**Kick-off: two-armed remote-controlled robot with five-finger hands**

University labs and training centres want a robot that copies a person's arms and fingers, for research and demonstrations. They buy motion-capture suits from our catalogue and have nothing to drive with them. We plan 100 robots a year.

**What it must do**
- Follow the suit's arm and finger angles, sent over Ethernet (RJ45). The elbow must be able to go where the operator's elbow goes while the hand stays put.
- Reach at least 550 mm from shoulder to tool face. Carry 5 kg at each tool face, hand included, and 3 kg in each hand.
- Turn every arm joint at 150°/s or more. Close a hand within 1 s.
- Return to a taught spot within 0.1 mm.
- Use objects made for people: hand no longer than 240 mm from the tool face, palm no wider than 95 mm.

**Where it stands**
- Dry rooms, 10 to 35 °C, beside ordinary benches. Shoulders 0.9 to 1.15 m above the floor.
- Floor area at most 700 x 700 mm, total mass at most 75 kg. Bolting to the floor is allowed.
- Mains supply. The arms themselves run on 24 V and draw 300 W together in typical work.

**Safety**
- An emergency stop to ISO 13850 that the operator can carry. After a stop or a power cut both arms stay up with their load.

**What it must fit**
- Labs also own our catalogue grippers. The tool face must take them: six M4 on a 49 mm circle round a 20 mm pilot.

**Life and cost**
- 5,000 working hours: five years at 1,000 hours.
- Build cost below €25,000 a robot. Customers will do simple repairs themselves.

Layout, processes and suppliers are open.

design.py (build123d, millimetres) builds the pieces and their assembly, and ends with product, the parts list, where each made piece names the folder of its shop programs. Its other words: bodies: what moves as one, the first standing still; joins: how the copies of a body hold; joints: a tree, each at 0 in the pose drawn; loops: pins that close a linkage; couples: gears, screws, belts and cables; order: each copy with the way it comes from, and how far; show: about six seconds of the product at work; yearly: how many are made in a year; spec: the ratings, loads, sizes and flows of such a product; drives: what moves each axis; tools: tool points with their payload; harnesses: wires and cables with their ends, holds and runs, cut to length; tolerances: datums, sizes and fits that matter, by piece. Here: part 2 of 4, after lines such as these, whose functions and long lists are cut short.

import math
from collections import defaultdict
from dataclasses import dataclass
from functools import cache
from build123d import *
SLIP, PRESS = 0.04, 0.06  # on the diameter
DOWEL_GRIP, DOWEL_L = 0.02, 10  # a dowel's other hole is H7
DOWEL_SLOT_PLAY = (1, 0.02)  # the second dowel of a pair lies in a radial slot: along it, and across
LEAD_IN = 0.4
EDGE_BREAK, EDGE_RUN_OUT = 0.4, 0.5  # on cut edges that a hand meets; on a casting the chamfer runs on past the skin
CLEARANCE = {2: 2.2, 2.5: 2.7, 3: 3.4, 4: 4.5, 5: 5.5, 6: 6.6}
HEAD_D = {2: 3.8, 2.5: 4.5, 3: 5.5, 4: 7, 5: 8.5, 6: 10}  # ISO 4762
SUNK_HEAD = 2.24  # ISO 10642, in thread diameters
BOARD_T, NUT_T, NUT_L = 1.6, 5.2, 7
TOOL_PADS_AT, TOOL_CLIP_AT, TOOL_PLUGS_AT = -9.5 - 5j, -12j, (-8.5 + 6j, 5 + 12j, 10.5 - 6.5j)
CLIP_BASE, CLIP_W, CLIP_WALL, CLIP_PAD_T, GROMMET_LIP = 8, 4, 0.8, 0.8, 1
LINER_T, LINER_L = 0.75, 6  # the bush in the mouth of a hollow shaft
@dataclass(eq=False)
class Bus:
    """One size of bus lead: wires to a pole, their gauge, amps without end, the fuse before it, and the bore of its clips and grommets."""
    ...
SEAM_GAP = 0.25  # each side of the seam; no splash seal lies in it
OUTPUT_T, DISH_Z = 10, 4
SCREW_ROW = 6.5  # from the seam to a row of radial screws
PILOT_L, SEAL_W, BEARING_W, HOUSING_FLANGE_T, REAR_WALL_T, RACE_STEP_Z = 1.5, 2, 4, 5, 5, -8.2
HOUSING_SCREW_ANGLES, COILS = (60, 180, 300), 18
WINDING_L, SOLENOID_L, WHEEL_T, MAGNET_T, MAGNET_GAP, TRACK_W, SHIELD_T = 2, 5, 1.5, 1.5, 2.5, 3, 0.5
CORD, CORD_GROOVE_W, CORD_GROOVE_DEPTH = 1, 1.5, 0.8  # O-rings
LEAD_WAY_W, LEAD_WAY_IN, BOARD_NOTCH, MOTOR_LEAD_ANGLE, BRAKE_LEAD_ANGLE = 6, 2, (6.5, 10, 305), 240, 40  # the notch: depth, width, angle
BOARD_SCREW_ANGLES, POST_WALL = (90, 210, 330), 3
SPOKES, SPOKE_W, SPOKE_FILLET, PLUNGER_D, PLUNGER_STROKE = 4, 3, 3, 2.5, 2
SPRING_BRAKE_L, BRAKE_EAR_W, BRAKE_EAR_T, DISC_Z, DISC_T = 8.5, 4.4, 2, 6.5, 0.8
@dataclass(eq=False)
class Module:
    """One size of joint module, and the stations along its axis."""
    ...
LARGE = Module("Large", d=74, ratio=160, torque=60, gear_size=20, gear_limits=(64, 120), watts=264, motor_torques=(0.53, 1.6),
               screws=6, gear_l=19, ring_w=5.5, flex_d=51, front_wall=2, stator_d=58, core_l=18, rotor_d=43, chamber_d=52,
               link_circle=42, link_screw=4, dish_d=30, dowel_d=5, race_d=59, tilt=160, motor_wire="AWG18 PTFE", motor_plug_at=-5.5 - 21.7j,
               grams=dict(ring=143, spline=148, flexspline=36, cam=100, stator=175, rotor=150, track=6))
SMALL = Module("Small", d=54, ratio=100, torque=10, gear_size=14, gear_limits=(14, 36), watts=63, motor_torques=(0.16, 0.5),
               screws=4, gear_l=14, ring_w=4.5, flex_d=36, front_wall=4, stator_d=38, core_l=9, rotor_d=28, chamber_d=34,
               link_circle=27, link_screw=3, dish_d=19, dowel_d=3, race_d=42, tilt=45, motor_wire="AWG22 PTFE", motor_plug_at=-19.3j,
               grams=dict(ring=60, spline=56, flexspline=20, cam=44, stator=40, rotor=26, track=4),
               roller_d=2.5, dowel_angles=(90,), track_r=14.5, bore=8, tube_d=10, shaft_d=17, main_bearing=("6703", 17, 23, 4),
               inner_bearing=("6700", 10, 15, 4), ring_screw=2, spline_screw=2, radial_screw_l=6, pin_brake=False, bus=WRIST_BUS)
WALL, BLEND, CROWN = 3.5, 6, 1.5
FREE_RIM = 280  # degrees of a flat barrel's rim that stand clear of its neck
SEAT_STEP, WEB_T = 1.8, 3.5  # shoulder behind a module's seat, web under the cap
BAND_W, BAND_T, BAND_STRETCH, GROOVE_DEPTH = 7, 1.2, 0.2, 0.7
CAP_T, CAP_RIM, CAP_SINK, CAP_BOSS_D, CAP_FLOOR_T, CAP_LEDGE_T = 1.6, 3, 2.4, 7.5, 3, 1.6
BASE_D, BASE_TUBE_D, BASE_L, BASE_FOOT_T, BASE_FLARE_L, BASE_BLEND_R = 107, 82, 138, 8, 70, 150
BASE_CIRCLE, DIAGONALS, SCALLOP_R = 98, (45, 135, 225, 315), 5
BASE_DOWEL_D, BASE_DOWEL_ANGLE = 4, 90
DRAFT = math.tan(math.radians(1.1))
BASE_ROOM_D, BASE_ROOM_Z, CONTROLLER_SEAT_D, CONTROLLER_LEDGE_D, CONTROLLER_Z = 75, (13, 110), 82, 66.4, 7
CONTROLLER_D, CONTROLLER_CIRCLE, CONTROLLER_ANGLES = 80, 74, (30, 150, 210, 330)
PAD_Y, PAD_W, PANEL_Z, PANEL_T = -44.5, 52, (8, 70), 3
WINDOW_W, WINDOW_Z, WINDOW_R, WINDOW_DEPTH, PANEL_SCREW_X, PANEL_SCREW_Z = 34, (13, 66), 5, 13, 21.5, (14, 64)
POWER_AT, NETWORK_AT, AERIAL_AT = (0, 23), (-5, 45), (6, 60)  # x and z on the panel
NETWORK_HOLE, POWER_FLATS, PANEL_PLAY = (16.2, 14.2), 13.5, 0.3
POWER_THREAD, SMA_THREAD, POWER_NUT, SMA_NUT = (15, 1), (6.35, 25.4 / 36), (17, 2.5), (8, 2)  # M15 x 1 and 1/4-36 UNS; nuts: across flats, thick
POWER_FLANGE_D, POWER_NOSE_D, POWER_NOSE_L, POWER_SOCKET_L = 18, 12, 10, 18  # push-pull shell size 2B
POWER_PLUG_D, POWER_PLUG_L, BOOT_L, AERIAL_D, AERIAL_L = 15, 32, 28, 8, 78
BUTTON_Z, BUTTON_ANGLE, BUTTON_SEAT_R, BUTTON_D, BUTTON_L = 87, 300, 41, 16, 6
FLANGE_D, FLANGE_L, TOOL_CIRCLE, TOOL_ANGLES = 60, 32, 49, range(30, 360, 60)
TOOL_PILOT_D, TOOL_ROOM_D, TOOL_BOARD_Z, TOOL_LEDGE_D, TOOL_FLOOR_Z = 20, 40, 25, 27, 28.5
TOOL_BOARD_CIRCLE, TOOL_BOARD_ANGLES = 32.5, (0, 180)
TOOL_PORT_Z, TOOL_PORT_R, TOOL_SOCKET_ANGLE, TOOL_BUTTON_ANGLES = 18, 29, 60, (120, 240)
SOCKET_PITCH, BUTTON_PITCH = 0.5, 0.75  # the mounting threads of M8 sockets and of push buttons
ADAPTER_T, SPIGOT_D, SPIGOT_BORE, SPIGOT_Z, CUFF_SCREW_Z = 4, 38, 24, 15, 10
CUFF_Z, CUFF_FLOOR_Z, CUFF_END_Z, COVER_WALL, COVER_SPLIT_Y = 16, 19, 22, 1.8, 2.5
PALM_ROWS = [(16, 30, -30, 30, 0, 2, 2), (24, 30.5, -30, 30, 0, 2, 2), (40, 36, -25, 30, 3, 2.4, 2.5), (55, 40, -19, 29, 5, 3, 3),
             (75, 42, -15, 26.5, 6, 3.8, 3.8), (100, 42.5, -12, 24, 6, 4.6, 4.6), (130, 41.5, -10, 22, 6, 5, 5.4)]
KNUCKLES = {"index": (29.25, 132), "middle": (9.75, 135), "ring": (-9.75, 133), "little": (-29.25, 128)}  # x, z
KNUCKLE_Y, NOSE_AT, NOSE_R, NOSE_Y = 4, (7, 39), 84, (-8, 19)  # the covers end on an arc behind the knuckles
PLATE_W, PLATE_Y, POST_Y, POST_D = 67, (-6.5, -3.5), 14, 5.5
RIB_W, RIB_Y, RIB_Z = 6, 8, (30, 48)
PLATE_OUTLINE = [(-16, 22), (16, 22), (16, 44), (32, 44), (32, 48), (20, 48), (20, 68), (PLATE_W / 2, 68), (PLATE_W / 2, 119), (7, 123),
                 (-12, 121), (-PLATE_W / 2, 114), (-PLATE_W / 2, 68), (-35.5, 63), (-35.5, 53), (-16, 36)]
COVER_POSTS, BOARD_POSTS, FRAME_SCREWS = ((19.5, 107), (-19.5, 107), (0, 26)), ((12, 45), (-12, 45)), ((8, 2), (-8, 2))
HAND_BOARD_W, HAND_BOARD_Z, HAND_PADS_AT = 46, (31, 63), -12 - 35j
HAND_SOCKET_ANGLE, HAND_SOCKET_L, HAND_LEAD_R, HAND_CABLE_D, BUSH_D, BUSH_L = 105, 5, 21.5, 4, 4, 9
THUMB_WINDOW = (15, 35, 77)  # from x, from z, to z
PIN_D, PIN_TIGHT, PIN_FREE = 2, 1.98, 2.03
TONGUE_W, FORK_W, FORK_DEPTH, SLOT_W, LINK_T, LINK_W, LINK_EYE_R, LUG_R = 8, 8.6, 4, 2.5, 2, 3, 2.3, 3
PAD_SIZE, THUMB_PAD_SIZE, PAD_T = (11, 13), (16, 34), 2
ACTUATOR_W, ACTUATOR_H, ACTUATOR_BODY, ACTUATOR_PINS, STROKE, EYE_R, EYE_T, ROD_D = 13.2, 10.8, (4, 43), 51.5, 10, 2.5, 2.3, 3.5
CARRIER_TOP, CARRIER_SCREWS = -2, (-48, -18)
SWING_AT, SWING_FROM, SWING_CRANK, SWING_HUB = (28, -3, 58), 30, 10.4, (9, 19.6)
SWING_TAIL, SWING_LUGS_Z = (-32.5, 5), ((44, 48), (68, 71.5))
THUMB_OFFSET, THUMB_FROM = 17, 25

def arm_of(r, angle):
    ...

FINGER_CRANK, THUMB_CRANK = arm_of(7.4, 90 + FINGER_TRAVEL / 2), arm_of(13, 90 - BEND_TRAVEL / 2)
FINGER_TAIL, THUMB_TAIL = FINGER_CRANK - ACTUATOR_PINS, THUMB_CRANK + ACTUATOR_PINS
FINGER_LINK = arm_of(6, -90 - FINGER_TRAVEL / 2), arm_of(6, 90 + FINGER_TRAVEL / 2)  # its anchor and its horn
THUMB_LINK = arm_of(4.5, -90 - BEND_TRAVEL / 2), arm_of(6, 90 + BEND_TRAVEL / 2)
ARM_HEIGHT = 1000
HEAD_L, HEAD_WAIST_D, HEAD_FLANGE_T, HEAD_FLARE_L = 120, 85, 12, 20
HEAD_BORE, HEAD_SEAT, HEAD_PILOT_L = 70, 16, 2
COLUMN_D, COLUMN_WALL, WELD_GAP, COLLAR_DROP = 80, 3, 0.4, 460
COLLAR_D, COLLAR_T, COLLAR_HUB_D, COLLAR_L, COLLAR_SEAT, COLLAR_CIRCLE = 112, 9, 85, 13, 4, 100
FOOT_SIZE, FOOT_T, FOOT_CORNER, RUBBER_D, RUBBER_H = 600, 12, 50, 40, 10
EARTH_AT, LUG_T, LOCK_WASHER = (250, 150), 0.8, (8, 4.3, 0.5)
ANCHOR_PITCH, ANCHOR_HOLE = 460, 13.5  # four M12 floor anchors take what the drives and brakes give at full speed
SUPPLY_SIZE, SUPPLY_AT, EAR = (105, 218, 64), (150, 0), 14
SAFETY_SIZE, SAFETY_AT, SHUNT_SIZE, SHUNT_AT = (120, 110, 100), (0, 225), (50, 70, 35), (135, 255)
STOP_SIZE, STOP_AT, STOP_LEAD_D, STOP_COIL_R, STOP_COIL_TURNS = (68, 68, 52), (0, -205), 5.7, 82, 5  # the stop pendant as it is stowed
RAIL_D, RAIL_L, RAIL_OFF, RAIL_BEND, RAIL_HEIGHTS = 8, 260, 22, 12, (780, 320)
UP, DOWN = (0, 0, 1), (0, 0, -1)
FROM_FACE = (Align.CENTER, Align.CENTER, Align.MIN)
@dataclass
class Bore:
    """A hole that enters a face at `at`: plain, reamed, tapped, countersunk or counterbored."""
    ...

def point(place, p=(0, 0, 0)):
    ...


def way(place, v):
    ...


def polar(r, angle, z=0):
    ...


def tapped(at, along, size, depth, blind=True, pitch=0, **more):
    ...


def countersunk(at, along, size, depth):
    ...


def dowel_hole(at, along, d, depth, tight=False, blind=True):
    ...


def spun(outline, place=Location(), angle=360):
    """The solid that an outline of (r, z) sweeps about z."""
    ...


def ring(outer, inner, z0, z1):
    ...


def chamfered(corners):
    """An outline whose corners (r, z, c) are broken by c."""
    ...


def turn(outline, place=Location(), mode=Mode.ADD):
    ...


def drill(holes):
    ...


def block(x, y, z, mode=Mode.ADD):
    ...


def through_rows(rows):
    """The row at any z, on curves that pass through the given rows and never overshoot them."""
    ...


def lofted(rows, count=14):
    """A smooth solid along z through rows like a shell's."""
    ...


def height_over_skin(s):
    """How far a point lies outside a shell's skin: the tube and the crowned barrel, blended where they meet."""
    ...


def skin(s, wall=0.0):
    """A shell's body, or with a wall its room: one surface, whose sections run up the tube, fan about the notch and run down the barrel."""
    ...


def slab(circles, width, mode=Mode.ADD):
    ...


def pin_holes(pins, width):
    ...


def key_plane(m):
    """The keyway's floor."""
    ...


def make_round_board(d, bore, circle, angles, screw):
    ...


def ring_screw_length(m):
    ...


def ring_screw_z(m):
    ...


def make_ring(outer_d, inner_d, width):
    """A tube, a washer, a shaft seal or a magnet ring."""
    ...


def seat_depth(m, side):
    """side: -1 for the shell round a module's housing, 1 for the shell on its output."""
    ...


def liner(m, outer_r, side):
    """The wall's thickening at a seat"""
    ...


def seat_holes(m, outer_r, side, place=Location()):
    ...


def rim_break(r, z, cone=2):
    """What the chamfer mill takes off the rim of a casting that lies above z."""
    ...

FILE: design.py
def cut_seat(m, outer_r, side, place):
    """End face with its chamfer, bore, and the groove in which a band hides the radial screws."""
    depth = seat_depth(m, side)
    bore = chamfered([(0, -9), (outer_r + 1, -9), (outer_r + 1, SEAM_GAP), (m.r, SEAM_GAP, LEAD_IN), (m.r, depth), (0, depth)])
    groove = ring(outer_r + 1, outer_r - GROOVE_DEPTH, SCREW_ROW - BAND_W / 2, SCREW_ROW + BAND_W / 2)
    for outline in (bore, groove, rim_break(outer_r, SEAM_GAP)):
        turn([(r, side * z) for r, z in outline], place, Mode.SUBTRACT)


def link_seats(s):
    if s.has_cap:
        return [(s.roll, s.tube_r, -1, s.roll_place)]
    return [(s.roll, s.tube_r, 1, s.roll_place), (s.bend, s.barrel_r, -1, s.bend_place)]


def clip_place(s):
    """Where a shell's cable clip is bonded, its x along the lead: on the web under the cap, or on a flat in the neck of the dome"""
    if s.has_cap:
        return s.bend_place * Pos(0, 0.2 - s.bend.link_circle / 2, OUTPUT_T + WEB_T) * Rot(0, 0, -90)
    height, z = height_over_skin(s), s.length - s.bend.board_r - 20
    wall = lambda z: next(y / 10 for y in range(10 * s.top, 0, -1) if height(0, y / 10, z) < -WALL - CLIP_PAD_T)
    onward = Vector(0, wall(z + CLIP_BASE / 2) - wall(z - CLIP_BASE / 2), CLIP_BASE)
    return Plane((0, wall(z), z), x_dir=onward, z_dir=Vector(1, 0, 0).cross(onward)).location


def link_room(s):
    """What the core leaves hollow"""
    m, web = s.bend, OUTPUT_T + WEB_T
    with BuildPart() as room:
        add(skin(s, WALL))
        for module, outer_r, side, place in link_seats(s):
            turn(liner(module, outer_r, side), place, Mode.SUBTRACT)
        if s.has_cap:
            turn(chamfered([(m.r - SEAT_STEP, -20), (s.barrel_r - 1.5, -20), (s.barrel_r - 1.5, web, 1.5), (s.opening_r - 0.2, web), (s.opening_r - 1, web + SEAT_STEP),
                            (m.dish_d / 2, web + SEAT_STEP), (m.dish_d / 2, OUTPUT_T - SEAT_STEP), (m.r - SEAT_STEP, OUTPUT_T - SEAT_STEP)]), s.bend_place, Mode.SUBTRACT)
            rim, ceiling = s.opening_r + CAP_RIM + 1, s.z_cap - CAP_LEDGE_T
            turn([(0, ceiling), (rim, ceiling), (rim + 8, ceiling + 4), (0, ceiling + 4)], s.bend_place, Mode.SUBTRACT)
        else:
            with Locations(clip_place(s) * Rot(180, 0, 0)):
                Cone(CLIP_BASE - 1, CLIP_BASE + 3, WALL, align=FROM_FACE, mode=Mode.SUBTRACT)
    return room.part


def link_holes(s):
    m, web = s.bend, OUTPUT_T + WEB_T
    holes = [h for seat in link_seats(s) for h in seat_holes(*seat)]
    if s.has_cap:
        holes += [Bore(polar(m.link_circle / 2, a, web), DOWN, CLEARANCE[m.link_screw], WEB_T).moved(s.bend_place) for a in m.angles]
        holes += [tapped(polar(m.link_circle / 2, a, web), DOWN, 2.5, WEB_T, blind=False).moved(s.bend_place) for a in s.cap_angles]
        holes.append(dowel_hole(polar(m.link_circle / 2, m.dowel_angles[0], OUTPUT_T), UP, m.dowel_d, WEB_T, blind=False).moved(s.bend_place))
    return holes


def dowel_slots(s):
    """Place on the web, length and width of the slot for a second dowel. Its flanks carry torque, and its length takes up the pair's distance"""
    m = s.bend
    return [(s.bend_place * Rot(0, 0, a) * Pos(m.link_circle / 2, 0, OUTPUT_T), *(m.dowel_d + play for play in DOWEL_SLOT_PLAY)) for a in m.dowel_angles[1:]]


def on_cap_rim(s, edge):
    """Whether an edge lies where the cap's seat meets the skin."""
    points = [point(s.bend_place.inverse(), edge @ t) for t in (0, 0.5, 1)]
    return all(abs(math.hypot(p.X, p.Y) - s.opening_r - CAP_RIM) < 0.01 and p.Z > s.z_cap + EDGE_BREAK for p in points)


def make_link(s):
    room = link_room(s)
    with BuildPart() as link:
        add(skin(s))
        add(room, mode=Mode.SUBTRACT)
        for seat in link_seats(s):
            cut_seat(*seat)
        if s.has_cap:
            turn(chamfered([(0, -30), (s.barrel_r + 1, -30), (s.barrel_r + 1, SEAM_GAP), (s.bend.r, SEAM_GAP, LEAD_IN), (s.bend.r, OUTPUT_T), (0, OUTPUT_T)]), s.bend_place, Mode.SUBTRACT)
            turn([(0, OUTPUT_T + WEB_T), (s.opening_r, OUTPUT_T + WEB_T), (s.opening_r, s.z_cap), (s.opening_r + CAP_RIM, s.z_cap), (s.opening_r + CAP_RIM, s.top), (0, s.top)],
                 s.bend_place, Mode.SUBTRACT)
            chamfer([edge for edge in link.edges() if on_cap_rim(s, edge)], EDGE_BREAK)
            add(spun(rim_break(s.barrel_r, SEAM_GAP), s.bend_place * Rot(0, 0, 90 - FREE_RIM / 2), FREE_RIM), mode=Mode.SUBTRACT)
            for place, length, width in dowel_slots(s):
                with BuildSketch(Plane(place)):
                    SlotOverall(length, width)
                extrude(amount=WEB_T, mode=Mode.SUBTRACT)
        drill(link_holes(s))
    return link.part


def make_cap(s):
    rim, spigot, web = s.opening_r + CAP_RIM - 0.3, s.opening_r - 0.3, OUTPUT_T + WEB_T
    spots = [polar(s.bend.link_circle / 2, a, web) for a in s.cap_angles]
    with BuildPart() as cap:
        turn(chamfered([(0, s.z_cap), (spigot - 1.5, s.z_cap), (spigot - 1.5, s.z_cap - 1.2), (spigot, s.z_cap - 1.2, LEAD_IN), (spigot, s.z_cap), (rim, s.z_cap),
                        (rim, s.z_cap + CAP_T, LEAD_IN), (0, s.z_cap + CAP_T)]))
        with Locations(*spots):
            Cylinder(CAP_BOSS_D / 2, s.z_cap - web, align=FROM_FACE)
        depth = s.z_cap + CAP_T - web
        drill([Bore(p + (0, 0, depth), DOWN, 2.9, depth, recess=(5.1, depth - CAP_FLOOR_T)) for p in spots])
    return cap.part


def band_outline(d):
    inner = d / 2 - GROOVE_DEPTH - BAND_STRETCH
    return chamfered([(inner, -BAND_W / 2), (inner + BAND_T, -BAND_W / 2, 0.3), (inner + BAND_T, BAND_W / 2, 0.3), (inner, BAND_W / 2)])


def make_band(d):
    with BuildPart() as band:
        turn(band_outline(d))
    return band.part


BASE_SEAT = (LARGE, BASE_TUBE_D / 2, -1, Pos(0, 0, BASE_L) * Rot(0, 0, 180))
PANEL_PLANE = Plane.XZ.offset(-PAD_Y)
BUTTON_PLACE = Plane(polar(BUTTON_SEAT_R, BUTTON_ANGLE, BUTTON_Z), x_dir=UP, z_dir=polar(1, BUTTON_ANGLE)).location


def base_body(stock=0):
    """The base's outside, with stock on its ends and its panel face."""
    foot, tube, pad_end = BASE_D / 2, BASE_TUBE_D / 2, PANEL_Z[1]
    with BuildPart() as body:
        with BuildSketch(Plane.XZ) as side:
            Polygon((0, -stock), (foot + stock * DRAFT, -stock), (foot - BASE_FOOT_T * DRAFT, BASE_FOOT_T), (tube + (BASE_L - BASE_FLARE_L) * DRAFT, BASE_FLARE_L),
                    (tube - stock * DRAFT, BASE_L + stock), (0, BASE_L + stock), align=None)
            fillet(side.vertices().filter_by_position(Axis.Y, BASE_FLARE_L - 1, BASE_FLARE_L + 1), BASE_BLEND_R)
        revolve(axis=Axis.Z)
        for z in (-stock, pad_end):
            lean = (pad_end - z) * DRAFT
            with BuildSketch(Plane.XY.offset(z)):
                Rectangle(PAD_W + 2 * lean, stock + lean * bool(stock) - PAD_Y, align=(Align.CENTER, Align.MAX))
        loft()
        with Locations(*(polar(BASE_CIRCLE / 2, a, BASE_FOOT_T) for a in DIAGONALS)):
            Cone(SCALLOP_R, SCALLOP_R + BASE_FLARE_L * DRAFT, BASE_FLARE_L, align=FROM_FACE, mode=Mode.SUBTRACT)
    return body.part


def base_room_outline(past=1):
    ledge, neck, room, (z0, z1) = CONTROLLER_LEDGE_D / 2, LARGE.r - SEAT_STEP, BASE_ROOM_D / 2, BASE_ROOM_Z
    return [(0, -past), (ledge, -past), (ledge, z0), (room, z0 + 4), (room, z1 - 4), (neck, z1), (neck, BASE_L + past), (0, BASE_L + past)]


def panel_screws():
    return [(x, z) for x in (-PANEL_SCREW_X, PANEL_SCREW_X) for z in PANEL_SCREW_Z]


def base_holes():
    return ([Bore(polar(BASE_CIRCLE / 2, a), UP, CLEARANCE[5], BASE_FOOT_T) for a in DIAGONALS]
            + [dowel_hole(polar(BASE_CIRCLE / 2, BASE_DOWEL_ANGLE), UP, BASE_DOWEL_D, DOWEL_L / 2)]
            + [tapped(polar(CONTROLLER_CIRCLE / 2, a, CONTROLLER_Z), UP, 2.5, 5.2) for a in CONTROLLER_ANGLES]
            + [tapped((x, PAD_Y, z), (0, 1, 0), 3, 6) for x, z in panel_screws()]
            + [tapped((0, 0, 1), DOWN, 12, 5.5, blind=False, pitch=BUTTON_PITCH, recess=(BUTTON_D + 0.5, 1)).moved(BUTTON_PLACE)] + seat_holes(*BASE_SEAT))


def make_base():
    body = base_body()
    with BuildPart() as base:
        add(body)
        turn(base_room_outline(), mode=Mode.SUBTRACT)
        cut_seat(*BASE_SEAT)
        turn([(0, 0), (CONTROLLER_SEAT_D / 2 + LEAD_IN, 0), (CONTROLLER_SEAT_D / 2, LEAD_IN), (CONTROLLER_SEAT_D / 2, CONTROLLER_Z), (0, CONTROLLER_Z)], mode=Mode.SUBTRACT)
        block((-BASE_D, BASE_D), (-BASE_D, PAD_Y), (0, BASE_L), Mode.SUBTRACT)
        turn(rim_break(BASE_D / 2, 0), mode=Mode.SUBTRACT)
        with BuildSketch(Plane.YZ):
            Polygon(*((-y, z) for y, z in rim_break(-PAD_Y, 0)), align=None)
        extrude(amount=BASE_D / 2, both=True, mode=Mode.SUBTRACT)
        with BuildSketch(PANEL_PLANE), Locations((0, sum(WINDOW_Z) / 2)):
            RectangleRounded(WINDOW_W, WINDOW_Z[1] - WINDOW_Z[0], WINDOW_R)
        extrude(amount=-WINDOW_DEPTH, mode=Mode.SUBTRACT)
        drill(base_holes())
    return base.part


def panel_holes():
    return [countersunk((x, z, PANEL_T), DOWN, 3, PANEL_T) for x, z in panel_screws()] + [Bore((*AERIAL_AT, PANEL_T), DOWN, 6.5, PANEL_T)]


def make_panel():
    with BuildSketch() as inlet, Locations(POWER_AT):
        Circle((POWER_THREAD[0] + PANEL_PLAY) / 2)
        Rectangle(POWER_FLATS + PANEL_PLAY, PAD_W, mode=Mode.INTERSECT)
    with BuildPart() as panel:
        with BuildSketch():
            with Locations((0, sum(PANEL_Z) / 2)):
                RectangleRounded(PAD_W, PANEL_Z[1] - PANEL_Z[0], 3)
            with Locations(NETWORK_AT):
                Rectangle(*NETWORK_HOLE, mode=Mode.SUBTRACT)
            add(inlet.sketch, mode=Mode.SUBTRACT)
        extrude(amount=PANEL_T)
        drill(panel_holes())
    return panel.part


def make_controller_board():
    return make_round_board(CONTROLLER_D, 0, CONTROLLER_CIRCLE, CONTROLLER_ANGLES, 2.5)


def tool_flange_outline():
    r, room, ledge = FLANGE_D / 2, TOOL_ROOM_D / 2, TOOL_LEDGE_D / 2
    near, far = SCREW_ROW - BAND_W / 2, SCREW_ROW + BAND_W / 2
    return chamfered([(0, FLANGE_L - PILOT_L), (TOOL_PILOT_D / 2, FLANGE_L - PILOT_L), (TOOL_PILOT_D / 2, FLANGE_L, 0.3), (r, FLANGE_L, 0.6),
                      (r, far), (r - GROOVE_DEPTH, far), (r - GROOVE_DEPTH, near), (r, near), (r, SEAM_GAP, EDGE_BREAK), (SMALL.r, SEAM_GAP, LEAD_IN), (SMALL.r, OUTPUT_T),
                      (room, OUTPUT_T), (room, TOOL_BOARD_Z), (ledge, TOOL_BOARD_Z), (ledge, TOOL_FLOOR_Z), (0, TOOL_FLOOR_Z)])


def tool_flange_holes():
    r = FLANGE_D / 2
    return ([tapped(polar(TOOL_CIRCLE / 2, a, FLANGE_L), DOWN, 4, 7.2) for a in TOOL_ANGLES]
            + [tapped(polar(TOOL_BOARD_CIRCLE / 2, a, TOOL_BOARD_Z), UP, 2, 4.2) for a in TOOL_BOARD_ANGLES]
            + [tapped(polar(r, a, TOOL_PORT_Z), -polar(1, a), 8, r - TOOL_ROOM_D / 2 + 0.3, blind=False, pitch=pitch, recess=(12, r - TOOL_PORT_R))
               for a, pitch in ({TOOL_SOCKET_ANGLE: SOCKET_PITCH} | dict.fromkeys(TOOL_BUTTON_ANGLES, BUTTON_PITCH)).items()] + seat_holes(SMALL, r, 1))


def make_tool_flange():
    with BuildPart() as flange:
        turn(tool_flange_outline())
        drill(tool_flange_holes())
    return flange.part


def make_tool_board():
    return make_round_board(TOOL_ROOM_D - 1.5, 0, TOOL_BOARD_CIRCLE, TOOL_BOARD_ANGLES, 2)


# ---- Bought sockets, plugs and buttons: z = 0 is the face that they are screwed to

def make_turned_unit(steps):
    """A round unit from steps (diameter, from z, to z); a negative diameter is a bore."""
    with BuildPart() as unit:
        for d, z0, z1 in steps:
            turn(ring(abs(d) / 2, 0, z0, z1), mode=Mode.ADD if d > 0 else Mode.SUBTRACT)
    return unit.part


def make_grommet(bore, hole, wall):
    lip, z = hole + 2 * GROMMET_LIP, wall / 2 + GROMMET_LIP
    return make_turned_unit([(hole, -z, z), (lip, -z, -wall / 2), (lip, wall / 2, z), (-bore, -z, z)])


def make_lead_bush():
    return make_turned_unit([(BUSH_D - 0.1, -BUSH_L, 0), (BUSH_D + 1.5, 0, 0.6), (1 - BUSH_D, -BUSH_L, 0.6)])


def make_shaft_liner(m):
    """The bus slides on it where it leaves the turning shaft."""
    r = (m.bore + PRESS) / 2
    with BuildPart() as bush:
        turn(chamfered([(m.bore / 2 - LINER_T, -LINER_L), (r, -LINER_L, 0.3), (r, 0), (r + 1.5, 0), (r + 1.5, LINER_T), (m.bore / 2 - LINER_T, LINER_T)]))
        fillet(bush.edges().filter_by(GeomType.CIRCLE).group_by(Axis.Z)[-1].sort_by(SortBy.RADIUS)[0], 1)
    return bush.part


def make_cable_clip(d):
    """Two springy jaws on a base that is bonded with epoxy."""
    with BuildPart() as clip:
        Box(CLIP_BASE, CLIP_BASE, CLIP_WALL - 0.2, align=FROM_FACE)
        with BuildSketch(Plane.YZ), Locations((0, CLIP_WALL + d / 2)):
            Circle(d / 2 + CLIP_WALL - 0.1)
            Circle(d / 2, mode=Mode.SUBTRACT)
            Rectangle(CLIP_WALL, d, align=(Align.CENTER, Align.MIN), mode=Mode.SUBTRACT)
        extrude(amount=CLIP_W / 2, both=True)
    return clip.part


def make_power_socket():
    body = make_turned_unit([(POWER_THREAD[0], -POWER_SOCKET_L, 0), (POWER_FLANGE_D, 0, 2), (-POWER_NOSE_D, -POWER_NOSE_L, 2)])
    with BuildPart() as inlet:
        add(body)
        for side in (1, -1):
            block(sorted((side * POWER_FLATS / 2, side * POWER_FLATS)), (-POWER_FLATS, POWER_FLATS), (-POWER_SOCKET_L, 0), Mode.SUBTRACT)
    return inlet.part


def make_power_plug():
    return make_turned_unit([(POWER_NOSE_D, -POWER_NOSE_L, 2), (POWER_PLUG_D - 1.5, 2, 2 + POWER_PLUG_L), (POWER_PLUG_D, 4, 20), (POWER_PLUG_D, 22, POWER_PLUG_L)])


def make_plug_boot():
    with BuildPart() as boot, Locations((0, 0, 2 + POWER_PLUG_L)):
        Cone(POWER_PLUG_D / 2 - 0.5, 4.5, BOOT_L, align=FROM_FACE)
    return boot.part


def make_network_socket():
    """An RJ45 jack that snaps into the panel."""
    w, h = (size - 0.2 for size in NETWORK_HOLE)
    with BuildPart() as jack:
        block((-w / 2, w / 2), (-h / 2, h / 2), (-18, 0))
        block((-w / 2 - 1, w / 2 + 1), (-h / 2 - 1, h / 2 + 1), (0, 1))
        with BuildSketch(Plane.XZ):
            Polygon((-w / 2, -PANEL_T - 3), (w / 2, -PANEL_T - 3), (w / 2 + 0.5, -PANEL_T), (-w / 2 - 0.5, -PANEL_T), align=None)
        extrude(amount=3, both=True)
        for width, low in ((11.9, -4.4), (6.1, -5.4), (4.1, -6.2)):  # IEC 60603-7: the plug's body, and the steps for its latch
            block((-width / 2, width / 2), (low, 2.5), (-13, 1), Mode.SUBTRACT)
    return jack.part


def make_aerial_socket():
    return make_turned_unit([(SMA_THREAD[0], -8, 7), (9, 0, 2)])


def make_aerial():
    bore = SMA_THREAD[0] / 2
    with BuildPart() as aerial:
        turn([(bore, 2), (AERIAL_D / 2 + 0.5, 2), (AERIAL_D / 2 + 0.5, 22), (AERIAL_D / 2, 24), (AERIAL_D / 2 - 0.8, 2 + AERIAL_L), (0, 2 + AERIAL_L), (0, 8), (bore, 8)])
        fillet(aerial.edges().sort_by(Axis.Z)[-1], 2.5)
    return aerial.part


def make_power_button():
    return make_turned_unit([(12, -BUTTON_L, 0), (BUTTON_D, 0, 1.6), (10, 1.6, 2.2)])


def make_tool_button():
    return make_turned_unit([(8, -9, 0), (11.5, 0, 3), (8, 3, 4.5)])


def make_tool_socket():
    return make_turned_unit([(8, -9, 9), (11, 0, 3)])


def make_hand_socket():
    return make_turned_unit([(8, -HAND_SOCKET_L, 9), (10, 0, 3)])


def make_tool_plug():
    """An angled M8 plug, whose cable leaves along +x."""
    with BuildPart() as plug:
        turn(chamfered([(4, 3), (5.5, 3), (5.5, 11), (4.5, 11), (4.5, 24, 1.5), (0, 24), (0, 10), (4, 10)]))
        with Locations(Plane((0, 0, 18), z_dir=(1, 0, 0))):
            Cone(4.2, 3, 14, align=FROM_FACE)
    return plug.part


# ======== Hands ========

def adapter_outline():
    pilot, spigot = (TOOL_PILOT_D - SLIP) / 2, (SPIGOT_D - SLIP) / 2
    return chamfered([(0, ADAPTER_T), (SPIGOT_BORE / 2, ADAPTER_T), (SPIGOT_BORE / 2, SPIGOT_Z), (spigot, SPIGOT_Z, 0.6), (spigot, ADAPTER_T), (FLANGE_D / 2, ADAPTER_T, EDGE_BREAK),
                      (FLANGE_D / 2, 0, EDGE_BREAK), (pilot, 0), (pilot, 0.3 - PILOT_L, 0.3), (0, 0.3 - PILOT_L)])


def adapter_holes():
    return ([countersunk(polar(TOOL_CIRCLE / 2, a, ADAPTER_T), DOWN, 4, ADAPTER_T) for a in TOOL_ANGLES]
            + [tapped(polar(SPIGOT_D / 2, a, CUFF_SCREW_Z), -polar(1, a), 3, (SPIGOT_D - SPIGOT_BORE) / 2, blind=False) for a in DIAGONALS])


def make_adapter():
    with BuildPart() as adapter:
        turn(adapter_outline())
        drill(adapter_holes())
    return adapter.part


def cuff_outline():
    r, spigot = FLANGE_D / 2, FLANGE_D / 2 - COVER_WALL - 0.3
    return chamfered([(0, CUFF_END_Z), (spigot, CUFF_END_Z, 1), (spigot, CUFF_Z - 0.2), (r, CUFF_Z - 0.2), (r, ADAPTER_T, LEAD_IN), (SPIGOT_D / 2, ADAPTER_T, LEAD_IN),
                      (SPIGOT_D / 2, CUFF_FLOOR_Z), (0, CUFF_FLOOR_Z)])


def cuff_screw_holes():
    return [countersunk(polar(FLANGE_D / 2, a, CUFF_SCREW_Z), -polar(1, a), 3, (FLANGE_D - SPIGOT_D) / 2) for a in DIAGONALS]


def cuff_holes():
    r, out = FLANGE_D / 2, polar(1, HAND_SOCKET_ANGLE)
    return ([Bore((x, y, CUFF_END_Z), DOWN, CLEARANCE[3], CUFF_END_Z - CUFF_FLOOR_Z) for x, y in FRAME_SCREWS] + cuff_screw_holes()
            + [tapped(out * r + (0, 0, CUFF_SCREW_Z), -out, 8, r - SPIGOT_D / 2 + 0.3, blind=False, pitch=SOCKET_PITCH, recess=(10.5, r - TOOL_PORT_R)),
               Bore(out * HAND_LEAD_R + (0, 0, CUFF_END_Z), DOWN, BUSH_D, CUFF_END_Z - CUFF_SCREW_Z)])


def make_cuff():
    with BuildPart() as cuff:
        turn(cuff_outline())
        drill(cuff_holes())
    return cuff.part


def palm_frame_holes(hand):
    """hand: 1 for the right one, -1 for the left."""
    (low, high), (swing_x, swing_y, swing_z), (tail_x, tail_y) = PLATE_Y, SWING_AT, SWING_TAIL
    return ([tapped((x, y, CUFF_END_Z), UP, 3, 8, blind=False) for x, y in FRAME_SCREWS]
            + [tapped((hand * x, POST_Y, z), (0, -1, 0), 2, 4.5) for x, z in COVER_POSTS + BOARD_POSTS]
            + [tapped((hand * x, low, z), (0, 1, 0), 2, 4.5) for x, z in COVER_POSTS]
            + [countersunk((hand * x, low, z + u), (0, 1, 0), 2.5, high - low) for x, z in KNUCKLES.values() for u in CARRIER_SCREWS]
            + [Bore((hand * swing_x, swing_y, SWING_LUGS_Z[0][0]), UP, 2.98, SWING_LUGS_Z[1][1] - SWING_LUGS_Z[0][0] + 1, blind=True, reamed=True),
               Bore((hand * tail_x, tail_y, swing_z - 4), UP, PIN_TIGHT, 8, reamed=True)])

def make_palm_frame(hand):
    """The plate that carries fingers, thumb, board and covers"""
    (low, high), (swing_x, swing_y, swing_z), (tail_x, tail_y) = PLATE_Y, SWING_AT, SWING_TAIL
    across = lambda a, b: sorted((hand * a, hand * b))
    with BuildPart() as frame:
        with BuildSketch(Plane.XZ.offset(-low)) as plan:
            Polygon(*[(hand * x, z) for x, z in PLATE_OUTLINE][::hand], align=None)
            fillet([v for v in plan.vertices() if 15 < abs(v.X) < 21 and v.Y > 30], 3)
        extrude(amount=low - high)
        block((-16, 16), (low, POST_Y), (CUFF_END_Z, RIB_Z[0]))
        block((-RIB_W / 2, RIB_W / 2), (low, RIB_Y), RIB_Z)
        fillet([e for e in frame.edges().filter_by(Axis.Y) if abs(e.center().X) < RIB_W and abs(e.center().Z - RIB_Z[0]) < 0.01], 3)
        for span in SWING_LUGS_Z:
            block(across(swing_x - 4, swing_x + 4), (low, swing_y + 4), span)
        block(across(tail_x - LUG_R, tail_x + LUG_R), (low, tail_y + LUG_R), (swing_z - 4, swing_z + 4))
        block(across(tail_x - LUG_R, tail_x + LUG_R), (tail_y - LUG_R, POST_Y), (swing_z - SLOT_W / 2, swing_z + SLOT_W / 2), Mode.SUBTRACT)
        with BuildSketch(Plane.XZ.offset(-low)), Locations(*((hand * x, z) for x, z in COVER_POSTS + BOARD_POSTS)):
            Circle(POST_D / 2)
        extrude(amount=low - POST_Y)
        drill(palm_frame_holes(hand))
    return frame.part


def make_hand_board():
    with BuildPart() as board:
        with BuildSketch():
            with Locations((0, -sum(HAND_BOARD_Z) / 2)):
                RectangleRounded(HAND_BOARD_W, HAND_BOARD_Z[1] - HAND_BOARD_Z[0], 2)
            with Locations(*((x, -z) for x, z in BOARD_POSTS)):
                Circle(CLEARANCE[2] / 2, mode=Mode.SUBTRACT)
        extrude(amount=BOARD_T)
    return board.part


@cache
def palm(wall=0.0):
    rows = [(z, half - wall, low + wall, high - wall, *rest) for z, half, low, high, *rest in PALM_ROWS]
    return lofted([(rows[0][0] - wall, *rows[0][1:]), *rows[1:-1], (rows[-1][0] + wall, *rows[-1][1:])])


def nose(hand, wall=0.0):
    """What rounds the covers off behind the knuckles."""
    r, low, high = NOSE_R - wall, NOSE_Y[0] + wall / 2, NOSE_Y[1] - wall / 2
    with BuildPart() as bound:
        with BuildSketch(Plane((hand * NOSE_AT[0], 0, NOSE_AT[1]))) as side:
            Polygon((0, low - 27), (r - 27, low - 27), (r, low), (r, high), (r - 35, high + 15), (0, high + 15), align=None)
            fillet(side.vertices().group_by(Axis.X)[-1], 7 - wall)
        revolve(axis=Axis((hand * NOSE_AT[0], 0, NOSE_AT[1]), (0, 1, 0)))
    return bound.part


def make_cover(hand, back):
    """The back of a hand, or its palm with the window for the thumb."""
    out, seat = (1, POST_Y) if back else (-1, PLATE_Y[0])
    outside, room = palm() & nose(hand), palm(COVER_WALL) & nose(hand, COVER_WALL)
    with BuildPart() as bosses:
        with Locations(*(Plane((hand * x, seat, z), z_dir=(0, out, 0)) for x, z in COVER_POSTS)):
            Cone(2.8, 5, 28, align=FROM_FACE)
        add(palm(COVER_WALL / 2), mode=Mode.INTERSECT)
    with BuildPart() as cover:
        add(outside)
        add(room, mode=Mode.SUBTRACT)
        add(bosses.part)
        block((-50, 50), sorted((COVER_SPLIT_Y + 0.1 * out, 40 * out)), (0, 140), Mode.INTERSECT)
        block((-PLATE_W / 2 - 0.4, PLATE_W / 2 + 0.4), (PLATE_Y[0], COVER_SPLIT_Y), (100, 140), Mode.SUBTRACT)
        for x, z in KNUCKLES.values() if back else ():
            with BuildSketch(Plane.XY.offset(z)), Locations((hand * x, COVER_SPLIT_Y)):
                RectangleRounded(ACTUATOR_W + 1, 2 * (KNUCKLE_Y + abs(FINGER_CRANK) - COVER_SPLIT_Y) + ACTUATOR_H + 0.6, 2)
            extrude(amount=-22, mode=Mode.SUBTRACT)
        turn(ring(FLANGE_D / 2 - COVER_WALL - 0.1, 0, CUFF_Z, CUFF_END_Z + 0.3), mode=Mode.SUBTRACT)
        drill([Bore((hand * x, seat + 30 * out, z), (0, -out, 0), 2.4, 30, recess=(4.3, 30 - BOARD_T)) for x, z in COVER_POSTS])
        if not back:
            with BuildSketch(Plane.XZ.offset(-COVER_SPLIT_Y)), Locations((hand * (THUMB_WINDOW[0] + 25), sum(THUMB_WINDOW[1:]) / 2)):
                RectangleRounded(50, THUMB_WINDOW[2] - THUMB_WINDOW[1], 6)
            extrude(amount=40, mode=Mode.SUBTRACT)
    return cover.part


def carrier_holes():
    floor = PLATE_Y[1] - KNUCKLE_Y
    return (pin_holes({0: PIN_FREE, FINGER_LINK[0]: PIN_TIGHT, FINGER_TAIL: PIN_TIGHT}, TONGUE_W)
            + [tapped((0, floor, u), (0, 1, 0), 2.5, CARRIER_TOP - floor, blind=False) for u in CARRIER_SCREWS])


def make_carrier():
    """A finger's frame: the knuckle in front, the actuator's fork behind"""
    floor, tail, anchor = PLATE_Y[1] - KNUCKLE_Y, FINGER_TAIL.real, FINGER_LINK[0]
    with BuildPart() as carrier:
        block((-TONGUE_W / 2, TONGUE_W / 2), (floor, CARRIER_TOP), (tail, anchor.real))
        slab([(anchor, anchor.imag - floor), (0, LUG_R + 0.2)], TONGUE_W)
        slab([(complex(tail, floor + LUG_R), LUG_R), (FINGER_TAIL, LUG_R)], TONGUE_W)
        fillet(carrier.edges().filter_by(Axis.X).filter_by_position(Axis.Y, CARRIER_TOP - 0.01, CARRIER_TOP + 0.01), 3)
        for span in ((tail - FORK_DEPTH, tail + FORK_DEPTH), (anchor.real - FORK_DEPTH, FORK_DEPTH)):
            block((-SLOT_W / 2, SLOT_W / 2), (-10, 10), span, Mode.SUBTRACT)
        drill(carrier_holes())
    return carrier.part


BRACKET_CRANK, BRACKET_ANCHOR = THUMB_CRANK * arm_of(1, -THUMB_FROM), THUMB_LINK[0] * arm_of(1, -THUMB_FROM)
BRACKET_SLOT_FROM, BRACKET_FORK_W = -7, 8


def bracket_holes():
    return (pin_holes({0: PIN_FREE, BRACKET_CRANK: PIN_TIGHT, BRACKET_ANCHOR: PIN_TIGHT}, TONGUE_W)
            + [Bore((0, -SWING_HUB[1] / 2, -THUMB_OFFSET), (0, 1, 0), 3.03, SWING_HUB[1], reamed=True),
               Bore((0, -BRACKET_FORK_W / 2, -THUMB_OFFSET - SWING_CRANK), (0, 1, 0), PIN_TIGHT, BRACKET_FORK_W, reamed=True)])


def make_thumb_bracket():
    side, (hub_w, hub_l), crank = (-TONGUE_W / 2, TONGUE_W / 2), SWING_HUB, -THUMB_OFFSET - SWING_CRANK
    with BuildPart() as bracket:
        block(side, (-hub_l / 2, hub_l / 2), (-THUMB_OFFSET - hub_w / 2, -THUMB_OFFSET + hub_w / 2))
        block(side, (-BRACKET_FORK_W / 2, BRACKET_FORK_W / 2), (crank - LUG_R, 0))
        fillet([e for e in bracket.edges().filter_by(Axis.X) if abs(e.center().Y) < 5 and abs(e.center().Z + THUMB_OFFSET) < 5], 3)
        slab([(BRACKET_ANCHOR, LUG_R), (1 - 1j, 4), (BRACKET_CRANK, LUG_R), (-3 + 0.5j, LUG_R)], TONGUE_W)
        fillet([e for e in bracket.edges().filter_by(Axis.X) if abs(abs(e.center().Y) - BRACKET_FORK_W / 2) < 0.01 and e.center().Z > BRACKET_SLOT_FROM - 1], 3)
        block((-SLOT_W / 2, SLOT_W / 2), (-15, 15), (BRACKET_SLOT_FROM, 15), Mode.SUBTRACT)
        block(side, (-SLOT_W / 2, SLOT_W / 2), (crank - LUG_R, crank + FORK_DEPTH), Mode.SUBTRACT)
        drill(bracket_holes())
    return bracket.part


def pad_place(s):
    at, tilt, _ = s.pad
    return Pos(0, at.imag, at.real) * Rot(90 + tilt, 0, 0)


def segment_slots(s, reach=30):
    with BuildPart() as slots:
        for width, start, end, roof in s.slots:
            block((-width / 2, width / 2), (-reach, roof or reach), (start, end))
    return slots.part


def segment_holes(s):
    row = through_rows(s.rows)
    return [h for p, d in s.pins.items() for h in pin_holes({p: d}, TONGUE_W if p.real < s.rows[0][0] else round(2 * row(p.real)[1], 1))]


def segment_casting(s):
    slots = segment_slots(s)
    with BuildPart() as bone:
        add(lofted(s.rows))
        if s.ends:
            slab(list(s.ends), 30, Mode.INTERSECT)
        if s.horn:
            slab([(0, LUG_R + 0.2), (s.rows[0][0] + 1j, 4.2), (s.horn, LUG_R)], TONGUE_W)
        add(slots, mode=Mode.SUBTRACT)
        if s.pad:
            with Locations(pad_place(s)):
                Box(30, s.pad[2][1] + 0.6, 6, align=FROM_FACE, mode=Mode.SUBTRACT)
    return bone.part


def make_segment(s):
    casting = segment_casting(s)
    with BuildPart() as bone:
        add(casting)
        drill(segment_holes(s))
    return bone.part


def tie_rod_length(s, link):
    return round(abs(s.length + link[1] - link[0]), 2)


def tie_rod_holes(length):
    return [Bore((x, 0, LINK_T), DOWN, PIN_FREE, LINK_T, reamed=True) for x in (0, length)]


def make_tie_rod(length):
    """The crossed link that bends the next joint"""
    with BuildPart() as rod:
        with BuildSketch():
            Rectangle(length, LINK_W, align=(Align.MIN, Align.CENTER))
            with Locations((0, 0), (length, 0)):
                Circle(LINK_EYE_R)
        extrude(amount=LINK_T)
        drill(tie_rod_holes(length))
    return rod.part


def make_pad(size):
    with BuildPart() as pad:
        with BuildSketch():
            RectangleRounded(*size, 3)
        extrude(amount=PAD_T)
    return pad.part


def make_actuator_case():
    with BuildPart() as case:
        with BuildSketch(Plane.XY.offset(ACTUATOR_BODY[0])):
            RectangleRounded(ACTUATOR_W, ACTUATOR_H, 2)
        extrude(amount=ACTUATOR_BODY[1] - ACTUATOR_BODY[0])
        slab([(0, EYE_R), (6, EYE_R)], EYE_T)
        drill(pin_holes({0: PIN_FREE}, EYE_T))
        turn(ring(ROD_D / 2 + SLIP, 0, ACTUATOR_PINS - 33.3, ACTUATOR_PINS), mode=Mode.SUBTRACT)
    return case.part


def make_actuator_rod():
    with BuildPart() as rod:
        turn(ring(ROD_D / 2, 0, -33, -6))
        slab([(-6.5, 1.2), (0, EYE_R)], EYE_T)
        drill(pin_holes({0: PIN_FREE}, EYE_T))
    return rod.part


# ======== Stand ========

HEAD_FLARE_R = (HEAD_FLARE_L**2 + ((BASE_D - HEAD_WAIST_D) / 2) ** 2) / (BASE_D - HEAD_WAIST_D)


def head_holes():
    return ([tapped(polar(BASE_CIRCLE / 2, a, side * HEAD_L / 2), (0, 0, -side), 5, 9.3) for side in (1, -1) for a in DIAGONALS]
            + [dowel_hole(polar(BASE_CIRCLE / 2, BASE_DOWEL_ANGLE, side * HEAD_L / 2), (0, 0, -side), BASE_DOWEL_D, DOWEL_L / 2, tight=True) for side in (1, -1)])


def head_end():
    """From the bore over the pilot to the rim of the face that an arm stands on."""
    face, rim, pilot = HEAD_L / 2, BASE_D / 2, CONTROLLER_SEAT_D / 2 - 0.05
    return [(HEAD_BORE / 2, face + HEAD_PILOT_L), (pilot - LEAD_IN, face + HEAD_PILOT_L), (pilot, face + HEAD_PILOT_L - LEAD_IN), (pilot, face), (rim - 1, face), (rim, face - 1)]


def make_head():
    face, rim, waist = HEAD_L / 2, BASE_D / 2, HEAD_WAIST_D / 2
    flare = face - HEAD_FLANGE_T - HEAD_FLARE_L
    with BuildPart() as head:
        with BuildSketch(Plane.XZ):
            with BuildLine():
                Polyline((waist, flare), (waist, 0), (HEAD_BORE / 2, 0), *head_end(), (rim, face - HEAD_FLANGE_T))
                RadiusArc((waist, flare), (rim, face - HEAD_FLANGE_T), HEAD_FLARE_R)
            make_face()
            mirror(about=Plane.XZ)
        revolve(axis=Axis.Z)
        with Locations(Plane.XZ.offset(HEAD_SEAT)):
            Cylinder((COLUMN_D + WELD_GAP) / 2, rim, align=FROM_FACE, mode=Mode.SUBTRACT)
        drill(head_holes())
    return head.part


FOOT_TOP, COLLAR_Z = RUBBER_H + FOOT_T, ARM_HEIGHT - COLLAR_DROP
LOWER_TUBE_L, UPPER_TUBE_L = COLLAR_Z - FOOT_TOP - 2 * COLLAR_SEAT, COLLAR_DROP - COLLAR_SEAT - HEAD_SEAT


def make_column_tube(length):
    return make_ring(COLUMN_D, COLUMN_D - 2 * COLUMN_WALL, length)


def collar_outline():
    socket, bore = (COLUMN_D + WELD_GAP) / 2, COLUMN_D / 2 - COLUMN_WALL
    return chamfered([(socket, COLLAR_L, 0.5), (COLLAR_HUB_D / 2, COLLAR_L, EDGE_BREAK), (COLLAR_HUB_D / 2, COLLAR_T), (COLLAR_D / 2, COLLAR_T, 1), (COLLAR_D / 2, 0, 0.5),
                      (bore, 0), (bore, COLLAR_SEAT), (socket, COLLAR_SEAT)])


def collar_holes():
    return [Bore(polar(COLLAR_CIRCLE / 2, a, COLLAR_T), DOWN, CLEARANCE[6], COLLAR_T) for a in DIAGONALS]


def make_collar():
    with BuildPart() as collar:
        turn(collar_outline())
        drill(collar_holes())
    return collar.part


def make_cable_rail():
    with BuildPart() as rail:
        with BuildLine():
            FilletPolyline((0, 0, -RAIL_L / 2), (0, RAIL_OFF, -RAIL_L / 2), (0, RAIL_OFF, RAIL_L / 2), (0, 0, RAIL_L / 2), radius=RAIL_BEND)
        with BuildSketch(Plane((0, 0, -RAIL_L / 2), z_dir=(0, 1, 0))):
            Circle(RAIL_D / 2)
        sweep()
    return rail.part


def ears(size, at=(0, 0)):
    """Where a box on the foot is screwed down."""
    return [(at[0] + side * (size[0] + EAR) / 2, at[1]) for side in (1, -1)]


SUPPLY_SPOTS = {"left": SUPPLY_AT, "right": (-SUPPLY_AT[0], SUPPLY_AT[1])}
SHUNT_SPOTS = [(side * SHUNT_AT[0], SHUNT_AT[1]) for side in (1, -1)]
EAR_SPOTS = [p for size, spots in ((SUPPLY_SIZE, SUPPLY_SPOTS.values()), (SHUNT_SIZE, SHUNT_SPOTS), (SAFETY_SIZE, [SAFETY_AT])) for at in spots for p in ears(size, at)]
EARTH_SPOTS = [(side * EARTH_AT[0], EARTH_AT[1]) for side in (1, -1)]  # kept free of powder


def foot_holes():
    return ([tapped(polar(COLLAR_CIRCLE / 2, a, FOOT_T), DOWN, 6, FOOT_T, blind=False) for a in DIAGONALS]
            + [tapped((*p, FOOT_T), DOWN, 4, FOOT_T, blind=False) for p in EAR_SPOTS + EARTH_SPOTS])


def make_foot():
    with BuildPart() as foot:
        with BuildSketch():
            RectangleRounded(FOOT_SIZE, FOOT_SIZE, FOOT_CORNER)
            with GridLocations(ANCHOR_PITCH, ANCHOR_PITCH, 2, 2):
                Circle(ANCHOR_HOLE / 2, mode=Mode.SUBTRACT)
        extrude(amount=FOOT_T)
        chamfer(foot.edges().group_by(Axis.Z)[-1], EDGE_BREAK)
        drill(foot_holes())
    return foot.part


def make_box_unit(size):
    with BuildPart() as unit:
        with BuildSketch():
            RectangleRounded(size[0], size[1], 5)
        extrude(amount=size[2])
        fillet(unit.edges().group_by(Axis.Z)[-1], 2)
        with BuildSketch():
            RectangleRounded(size[0] + 2 * EAR, size[1] / 2, 4)
            with Locations(*ears(size)):
                Circle(CLEARANCE[4] / 2, mode=Mode.SUBTRACT)
        extrude(amount=3)
    return unit.part


def make_stop_box():
    with BuildPart() as box:
        with BuildSketch():
            RectangleRounded(*STOP_SIZE[:2], 8)
        extrude(amount=STOP_SIZE[2])
        fillet(box.edges().group_by(Axis.Z)[-1], 3)
    return box.part


def make_stop_button():
    with BuildPart() as button:
        turn([(0, 0), (14, 0), (14, 18), (20, 18), (20, 30), (0, 30)])
        fillet(button.edges().sort_by(Axis.Z)[-1], 6)
    return button.part


def make_rubber_foot():
    with BuildPart() as rubber, Locations((0, 0, -RUBBER_H)):
        Cone(0.42 * RUBBER_D, RUBBER_D / 2, RUBBER_H, align=FROM_FACE)
    return rubber.part


# ======== Standard parts ========

def make_screw(size, length, sunk=False):
    """ISO 4762, or countersunk ISO 10642."""
    r = size / 2
    head = [(r, r - SUNK_HEAD * r), (SUNK_HEAD * r, 0), (0, 0)] if sunk else [(r, 0), (HEAD_D[size] / 2, 0), (HEAD_D[size] / 2, size), (0, size)]
    with BuildPart() as screw:
        turn([(0, -length), (r, -length), *head])
        with BuildSketch(Plane.XY.offset(head[-1][1])):
            RegularPolygon(0.38 * size, 6, major_radius=False)
        extrude(amount=-r, mode=Mode.SUBTRACT)
    return screw.part


def make_nut(size, flats, thickness, collar_to=0):
    """A panel nut, or with a collar ISO 7040."""
    with BuildPart() as nut:
        with BuildSketch():
            RegularPolygon(flats / 2, 6, major_radius=False)
            Circle(size / 2, mode=Mode.SUBTRACT)
        extrude(amount=thickness)
        if collar_to:
            turn([(size / 2, thickness), (0.47 * flats, thickness), (0.4 * flats, collar_to), (size / 2, collar_to)])
    return nut.part


def make_pin(d, length):
    with BuildPart() as pin:
        Cylinder(d / 2, length, align=FROM_FACE)
        chamfer(pin.edges().filter_by(GeomType.CIRCLE), d / 10)
    return pin.part


# ======== Where every copy stands, what it moves with, and when it is fitted ========

PLACES, BODIES = defaultdict(list), defaultdict(list, stand=[])
JOINS, JOINTS, COUPLES, LOOPS, DRIVES, TOOLS, GRASPS, ORDER, HARNESSES = ([] for _ in range(9))
SCREWS, PINS = {}, {}
FLIP = Rot(0, 180, 0)


def screw_name(size, length, sunk=False):
    name = f"{'Countersunk' if sunk else 'Cap'} screw M{size:g}x{length:g}"
    SCREWS[name] = (size, length, sunk)
    return name


class Bench:
    """Steps of assembly in one frame and on one body."""

    def __init__(self, frame, body, steps=None):
        self.frame, self.body, self.steps = frame, body, [] if steps is None else steps

    def on(self, frame=None, body=None):
        return Bench(frame or self.frame, body or self.body, self.steps)

    def copy(self, piece, place=Location()):
        PLACES[piece].append(self.frame * place)
        BODIES[self.body].append(f"{piece}-{len(PLACES[piece])}")
        return BODIES[self.body][-1]

    def put(self, copies, side=UP, travel=90):
        self.steps.append({"put": copies, "from": way(self.frame, side), "travel": travel} if self.steps else {"put": copies})

    def fit(self, piece, place=Location(), side=UP, travel=90, **joins):
        copy = self.copy(piece, place)
        self.put([copy], side, travel)
        JOINS.extend([copy, other, how] for how, other in joins.items())
        return copy

    def steer(self, piece, place, *moves):
        self.steps.append({"put": [self.copy(piece, place)], "path": [way(self.frame, move) for move in moves]})

    def round_tube(self, piece, circle, z, lift):
        """Four screws or nuts on a flange, brought in from the side."""
        for a in DIAGONALS:
            self.steer(piece, Pos(polar(circle / 2, a, z)) * Rot(0, 0, a + 30) * Rot(180 * (lift < 0), 0, 0), (0, 0, lift), polar(FOOT_SIZE, a))

    def bring(self, name, bench, side, travel):
        self.steps.append({"group": name, "steps": bench.steps})
        self.put(["@" + name], side, travel)

    def screws(self, size, length, spots, side, sunk=False, recess=0):
        self.put([self.copy(screw_name(size, length, sunk), Plane(spot, z_dir=side).location) for spot in spots], side, length + 2 + recess)

    def sunk_screws(self, size, length, holes):
        for hole in holes:
            self.screws(size, length, [hole.at], -hole.along, sunk=True)

    def pin(self, length, middle, tight_in, side=(1, 0, 0), d=PIN_D):
        PINS[f"Pin {d}x{length}"] = (d, length)
        self.fit(f"Pin {d}x{length}", Plane(middle, z_dir=side).offset(-length / 2).location, side, length + 4, press=tight_in)

    def pad(self, s, bone):
        place = pad_place(s)
        self.fit("Finger pad" if s.pad[2] == PAD_SIZE else "Thumb pad", place, way(place, UP), 4, glue=bone)

    def close_seat(self, stage, side):
        """A row of radial screws, and the band that hides them."""
        self.sunk_screws(3, stage.size.radial_screw_l, seat_holes(stage.size, stage.outer_r, side))
        self.steps.append({"put": [self.copy(f"Band {2 * stage.outer_r:g}", Pos(0, 0, side * SCREW_ROW))], "in_place": "opened"})  # stretched over the shell and rolled into its groove

    def dowel(self, d, bottom, tight_in):
        self.pin(DOWEL_L, bottom + (0, 0, DOWEL_L / 2), tight_in, UP, d)

    def bearing(self, bearing, z, side, outer, inner, join):
        """outer, inner: the body of each ring, and the copy that it sits on."""
        rings = [self.on(body=body).copy(f"Bearing {bearing[0]} {name} ring", Pos(0, 0, z)) for name, (body, _) in (("outer", outer), ("inner", inner))]
        JOINS.extend([copy, seat, join] for copy, (_, seat) in zip(rings, (outer, inner)))
        self.put(rings, side)


@dataclass
class Stage:
    """One joint of an arm: its module, and the shell round it."""

    joint: str
    size: Module
    outer_r: float
    output: Location
    lead: Bus
    module: Bench
    board: str
    shaft: str
    shell: Bench
    fitting: str
    grommet: str = ""


def hinge(name, on, moves, frame, axis, **more):
    JOINTS.append({"name": name, "type": "hinge", "on": on, "moves": moves, "at": frame.position, "axis": way(frame, axis), **more})


def slide(moves, on, frame, axis, **more):
    JOINTS.append({"name": moves, "type": "slide", "on": on, "moves": moves, "at": frame.position, "axis": way(frame, axis), **more})


def build_module(m, joint, frame, angle, fixed, moving, speed):
    """A joint module, built aside; its glue is retaining compound. It gives its bench, its drive board and its output shaft."""
    name, spinning, turned = m.name, f"{joint} rotor", Rot(0, 0, angle)
    b, rotor_bench, rear_bench = (Bench(frame, body) for body in (fixed, spinning, fixed))
    fast, slow = b.on(body=spinning), b.on(frame * turned, moving)
    housing, shaft = b.fit(f"{name} motor housing"), rotor_bench.fit(f"{name} motor shaft")
    rotor_bench.bearing(m.main_bearing, m.z_motor, UP, (fixed, housing), (spinning, shaft), "press")  # by its inner ring, while the bare shaft stands on the anvil
    rotor_bench.fit("Rotor key", key_plane(m).location, (1, 0, 0), 10, glue=shaft)
    rotor = rotor_bench.fit(f"{name} rotor", side=DOWN, glue=shaft)
    rotor_bench.fit(f"Rotor spacer {m.shaft_d}", Pos(0, 0, m.z_wall), DOWN)
    rear = rear_bench.fit(f"{name} rear housing")
    rear_bench.bearing(m.main_bearing, m.z_wall - BEARING_W, UP, (fixed, rear), (spinning, shaft), "press")
    rear_bench.fit(f"{name} shield", Pos(0, 0, m.z_wall), glue=rear)

    b.fit(f"Shaft seal {m.shaft_d}", Pos(0, 0, m.z_seal + 0.3), DOWN, press=housing)
    b.bring(f"{joint} rotor set", rotor_bench, DOWN, 70)  # the housing is at 80 C, and takes the outer ring without force
    stator = b.fit(f"{name} stator", side=DOWN, glue=housing)
    b.bring(f"{joint} rear set", rear_bench, DOWN, 40)
    if m.pin_brake:
        b.screws(2, 8, [polar(m.housing_screw_r, a, m.z_chamber) for a in HOUSING_SCREW_ANGLES], DOWN, recess=m.z_chamber - m.z_board)
        pin = b.on(frame * Pos(polar(m.pin_r, BRAKE_LEAD_ANGLE, m.z_chamber)), f"{joint} brake pin")
        brake, plunger = pin.on(body=fixed).copy("Brake solenoid"), pin.copy("Brake plunger")
        b.put([brake, plunger], DOWN)
        JOINS.append([brake, rear, "glue"])
        slide(pin.body, fixed, pin.frame, DOWN, range=[0, PLUNGER_STROKE], holds_by=[brake, plunger])  # held in by the coil and out by its spring
        clutch = Bench(frame, spinning)
        hub = clutch.fit("Brake hub", Pos(0, 0, m.z_wall - LARGE.z_wall), glue=shaft)
        waves = clutch.fit(f"{name} tolerance ring", Pos(0, 0, m.z_clutch), DOWN, press=hub)
        clutch.fit(f"{name} brake wheel", side=DOWN, press=waves)  # it slips at the brake's torque
        b.bring(f"{joint} brake wheel", clutch, DOWN, 30)
    else:
        brake, hub = b.copy("Spring brake"), fast.copy("Brake disc")
        b.put([brake, hub], DOWN)
        JOINS.append([hub, shaft, "glue"])
        b.screws(2, 10, [polar(m.housing_screw_r, a, m.z_chamber - BRAKE_EAR_T) for a in HOUSING_SCREW_ANGLES], DOWN, recess=m.z_chamber - m.z_board)

    cam, output = fast.fit(f"{name} wave generator", press=shaft), slow.copy(f"{name} output shaft")
    b.bearing(m.inner_bearing, m.z_cam - m.inner_bearing[3], UP, (spinning, cam), (moving, output), "glue")
    b.bearing(m.inner_bearing, m.z_shaft_end, DOWN, (spinning, shaft), (moving, output), "glue")
    b.fit(f"{name} O-ring", Pos(0, 0, m.z_gear - CORD_GROOVE_DEPTH / 2))
    spline = slow.copy(f"{name} circular spline")
    b.put([b.copy(f"{name} flexspline"), b.copy(f"{name} bearing ring"), spline])
    b.screws(m.ring_screw, ring_screw_length(m), [polar(m.ring_screw_r, a, ring_screw_z(m)) for a in m.between], UP)
    slow.fit(f"{name} O-ring", Pos(0, 0, SEAM_GAP - CORD_GROOVE_DEPTH / 2))
    b.put([output])
    slow.screws(m.spline_screw, 10, [polar(m.spline_screw_r, a, OUTPUT_T - 4.5) for a in m.between], UP)
    fast.fit(f"Motor encoder ring {m.shaft_d}", Pos(0, 0, m.z_magnet - MAGNET_T), DOWN, glue=hub)
    slow.fit(f"Output encoder ring {m.tube_d}", Pos(0, 0, m.z_magnet - MAGNET_T), DOWN, glue=output)
    slow.fit(f"Shaft liner {m.bore}", Pos(0, 0, DISH_Z), travel=20, press=output)
    board = b.fit(f"{name} drive board", Pos(0, 0, m.z_board) * FLIP, DOWN, 40)
    b.screws(2, 5, [polar(m.board_screw_r, a, m.z_board - BOARD_T) for a in BOARD_SCREW_ANGLES], DOWN)

    hinge(spinning, fixed, spinning, frame * Pos(0, 0, m.z_motor), UP)
    COUPLES.append({"follows": spinning, "drive": joint, "ratio": m.ratio, "between": [cam, spline], "unit": True})  # the circular spline has 2 x ratio teeth
    DRIVES.append({"joint": joint, "by": [stator, rotor], "rated": m.torque, "peak": 2 * m.torque, "speed": speed, "brake": True})
    wire_module(m, joint, frame, stator, brake, board)
    return b, board, output


TOOL_BOARD_PLACE = Pos(0, 0, TOOL_BOARD_Z) * FLIP
TOOL_CLIP_PLACE = TOOL_BOARD_PLACE * Pos(TOOL_CLIP_AT.real, TOOL_CLIP_AT.imag, BOARD_T) * Rot(0, 0, 180)
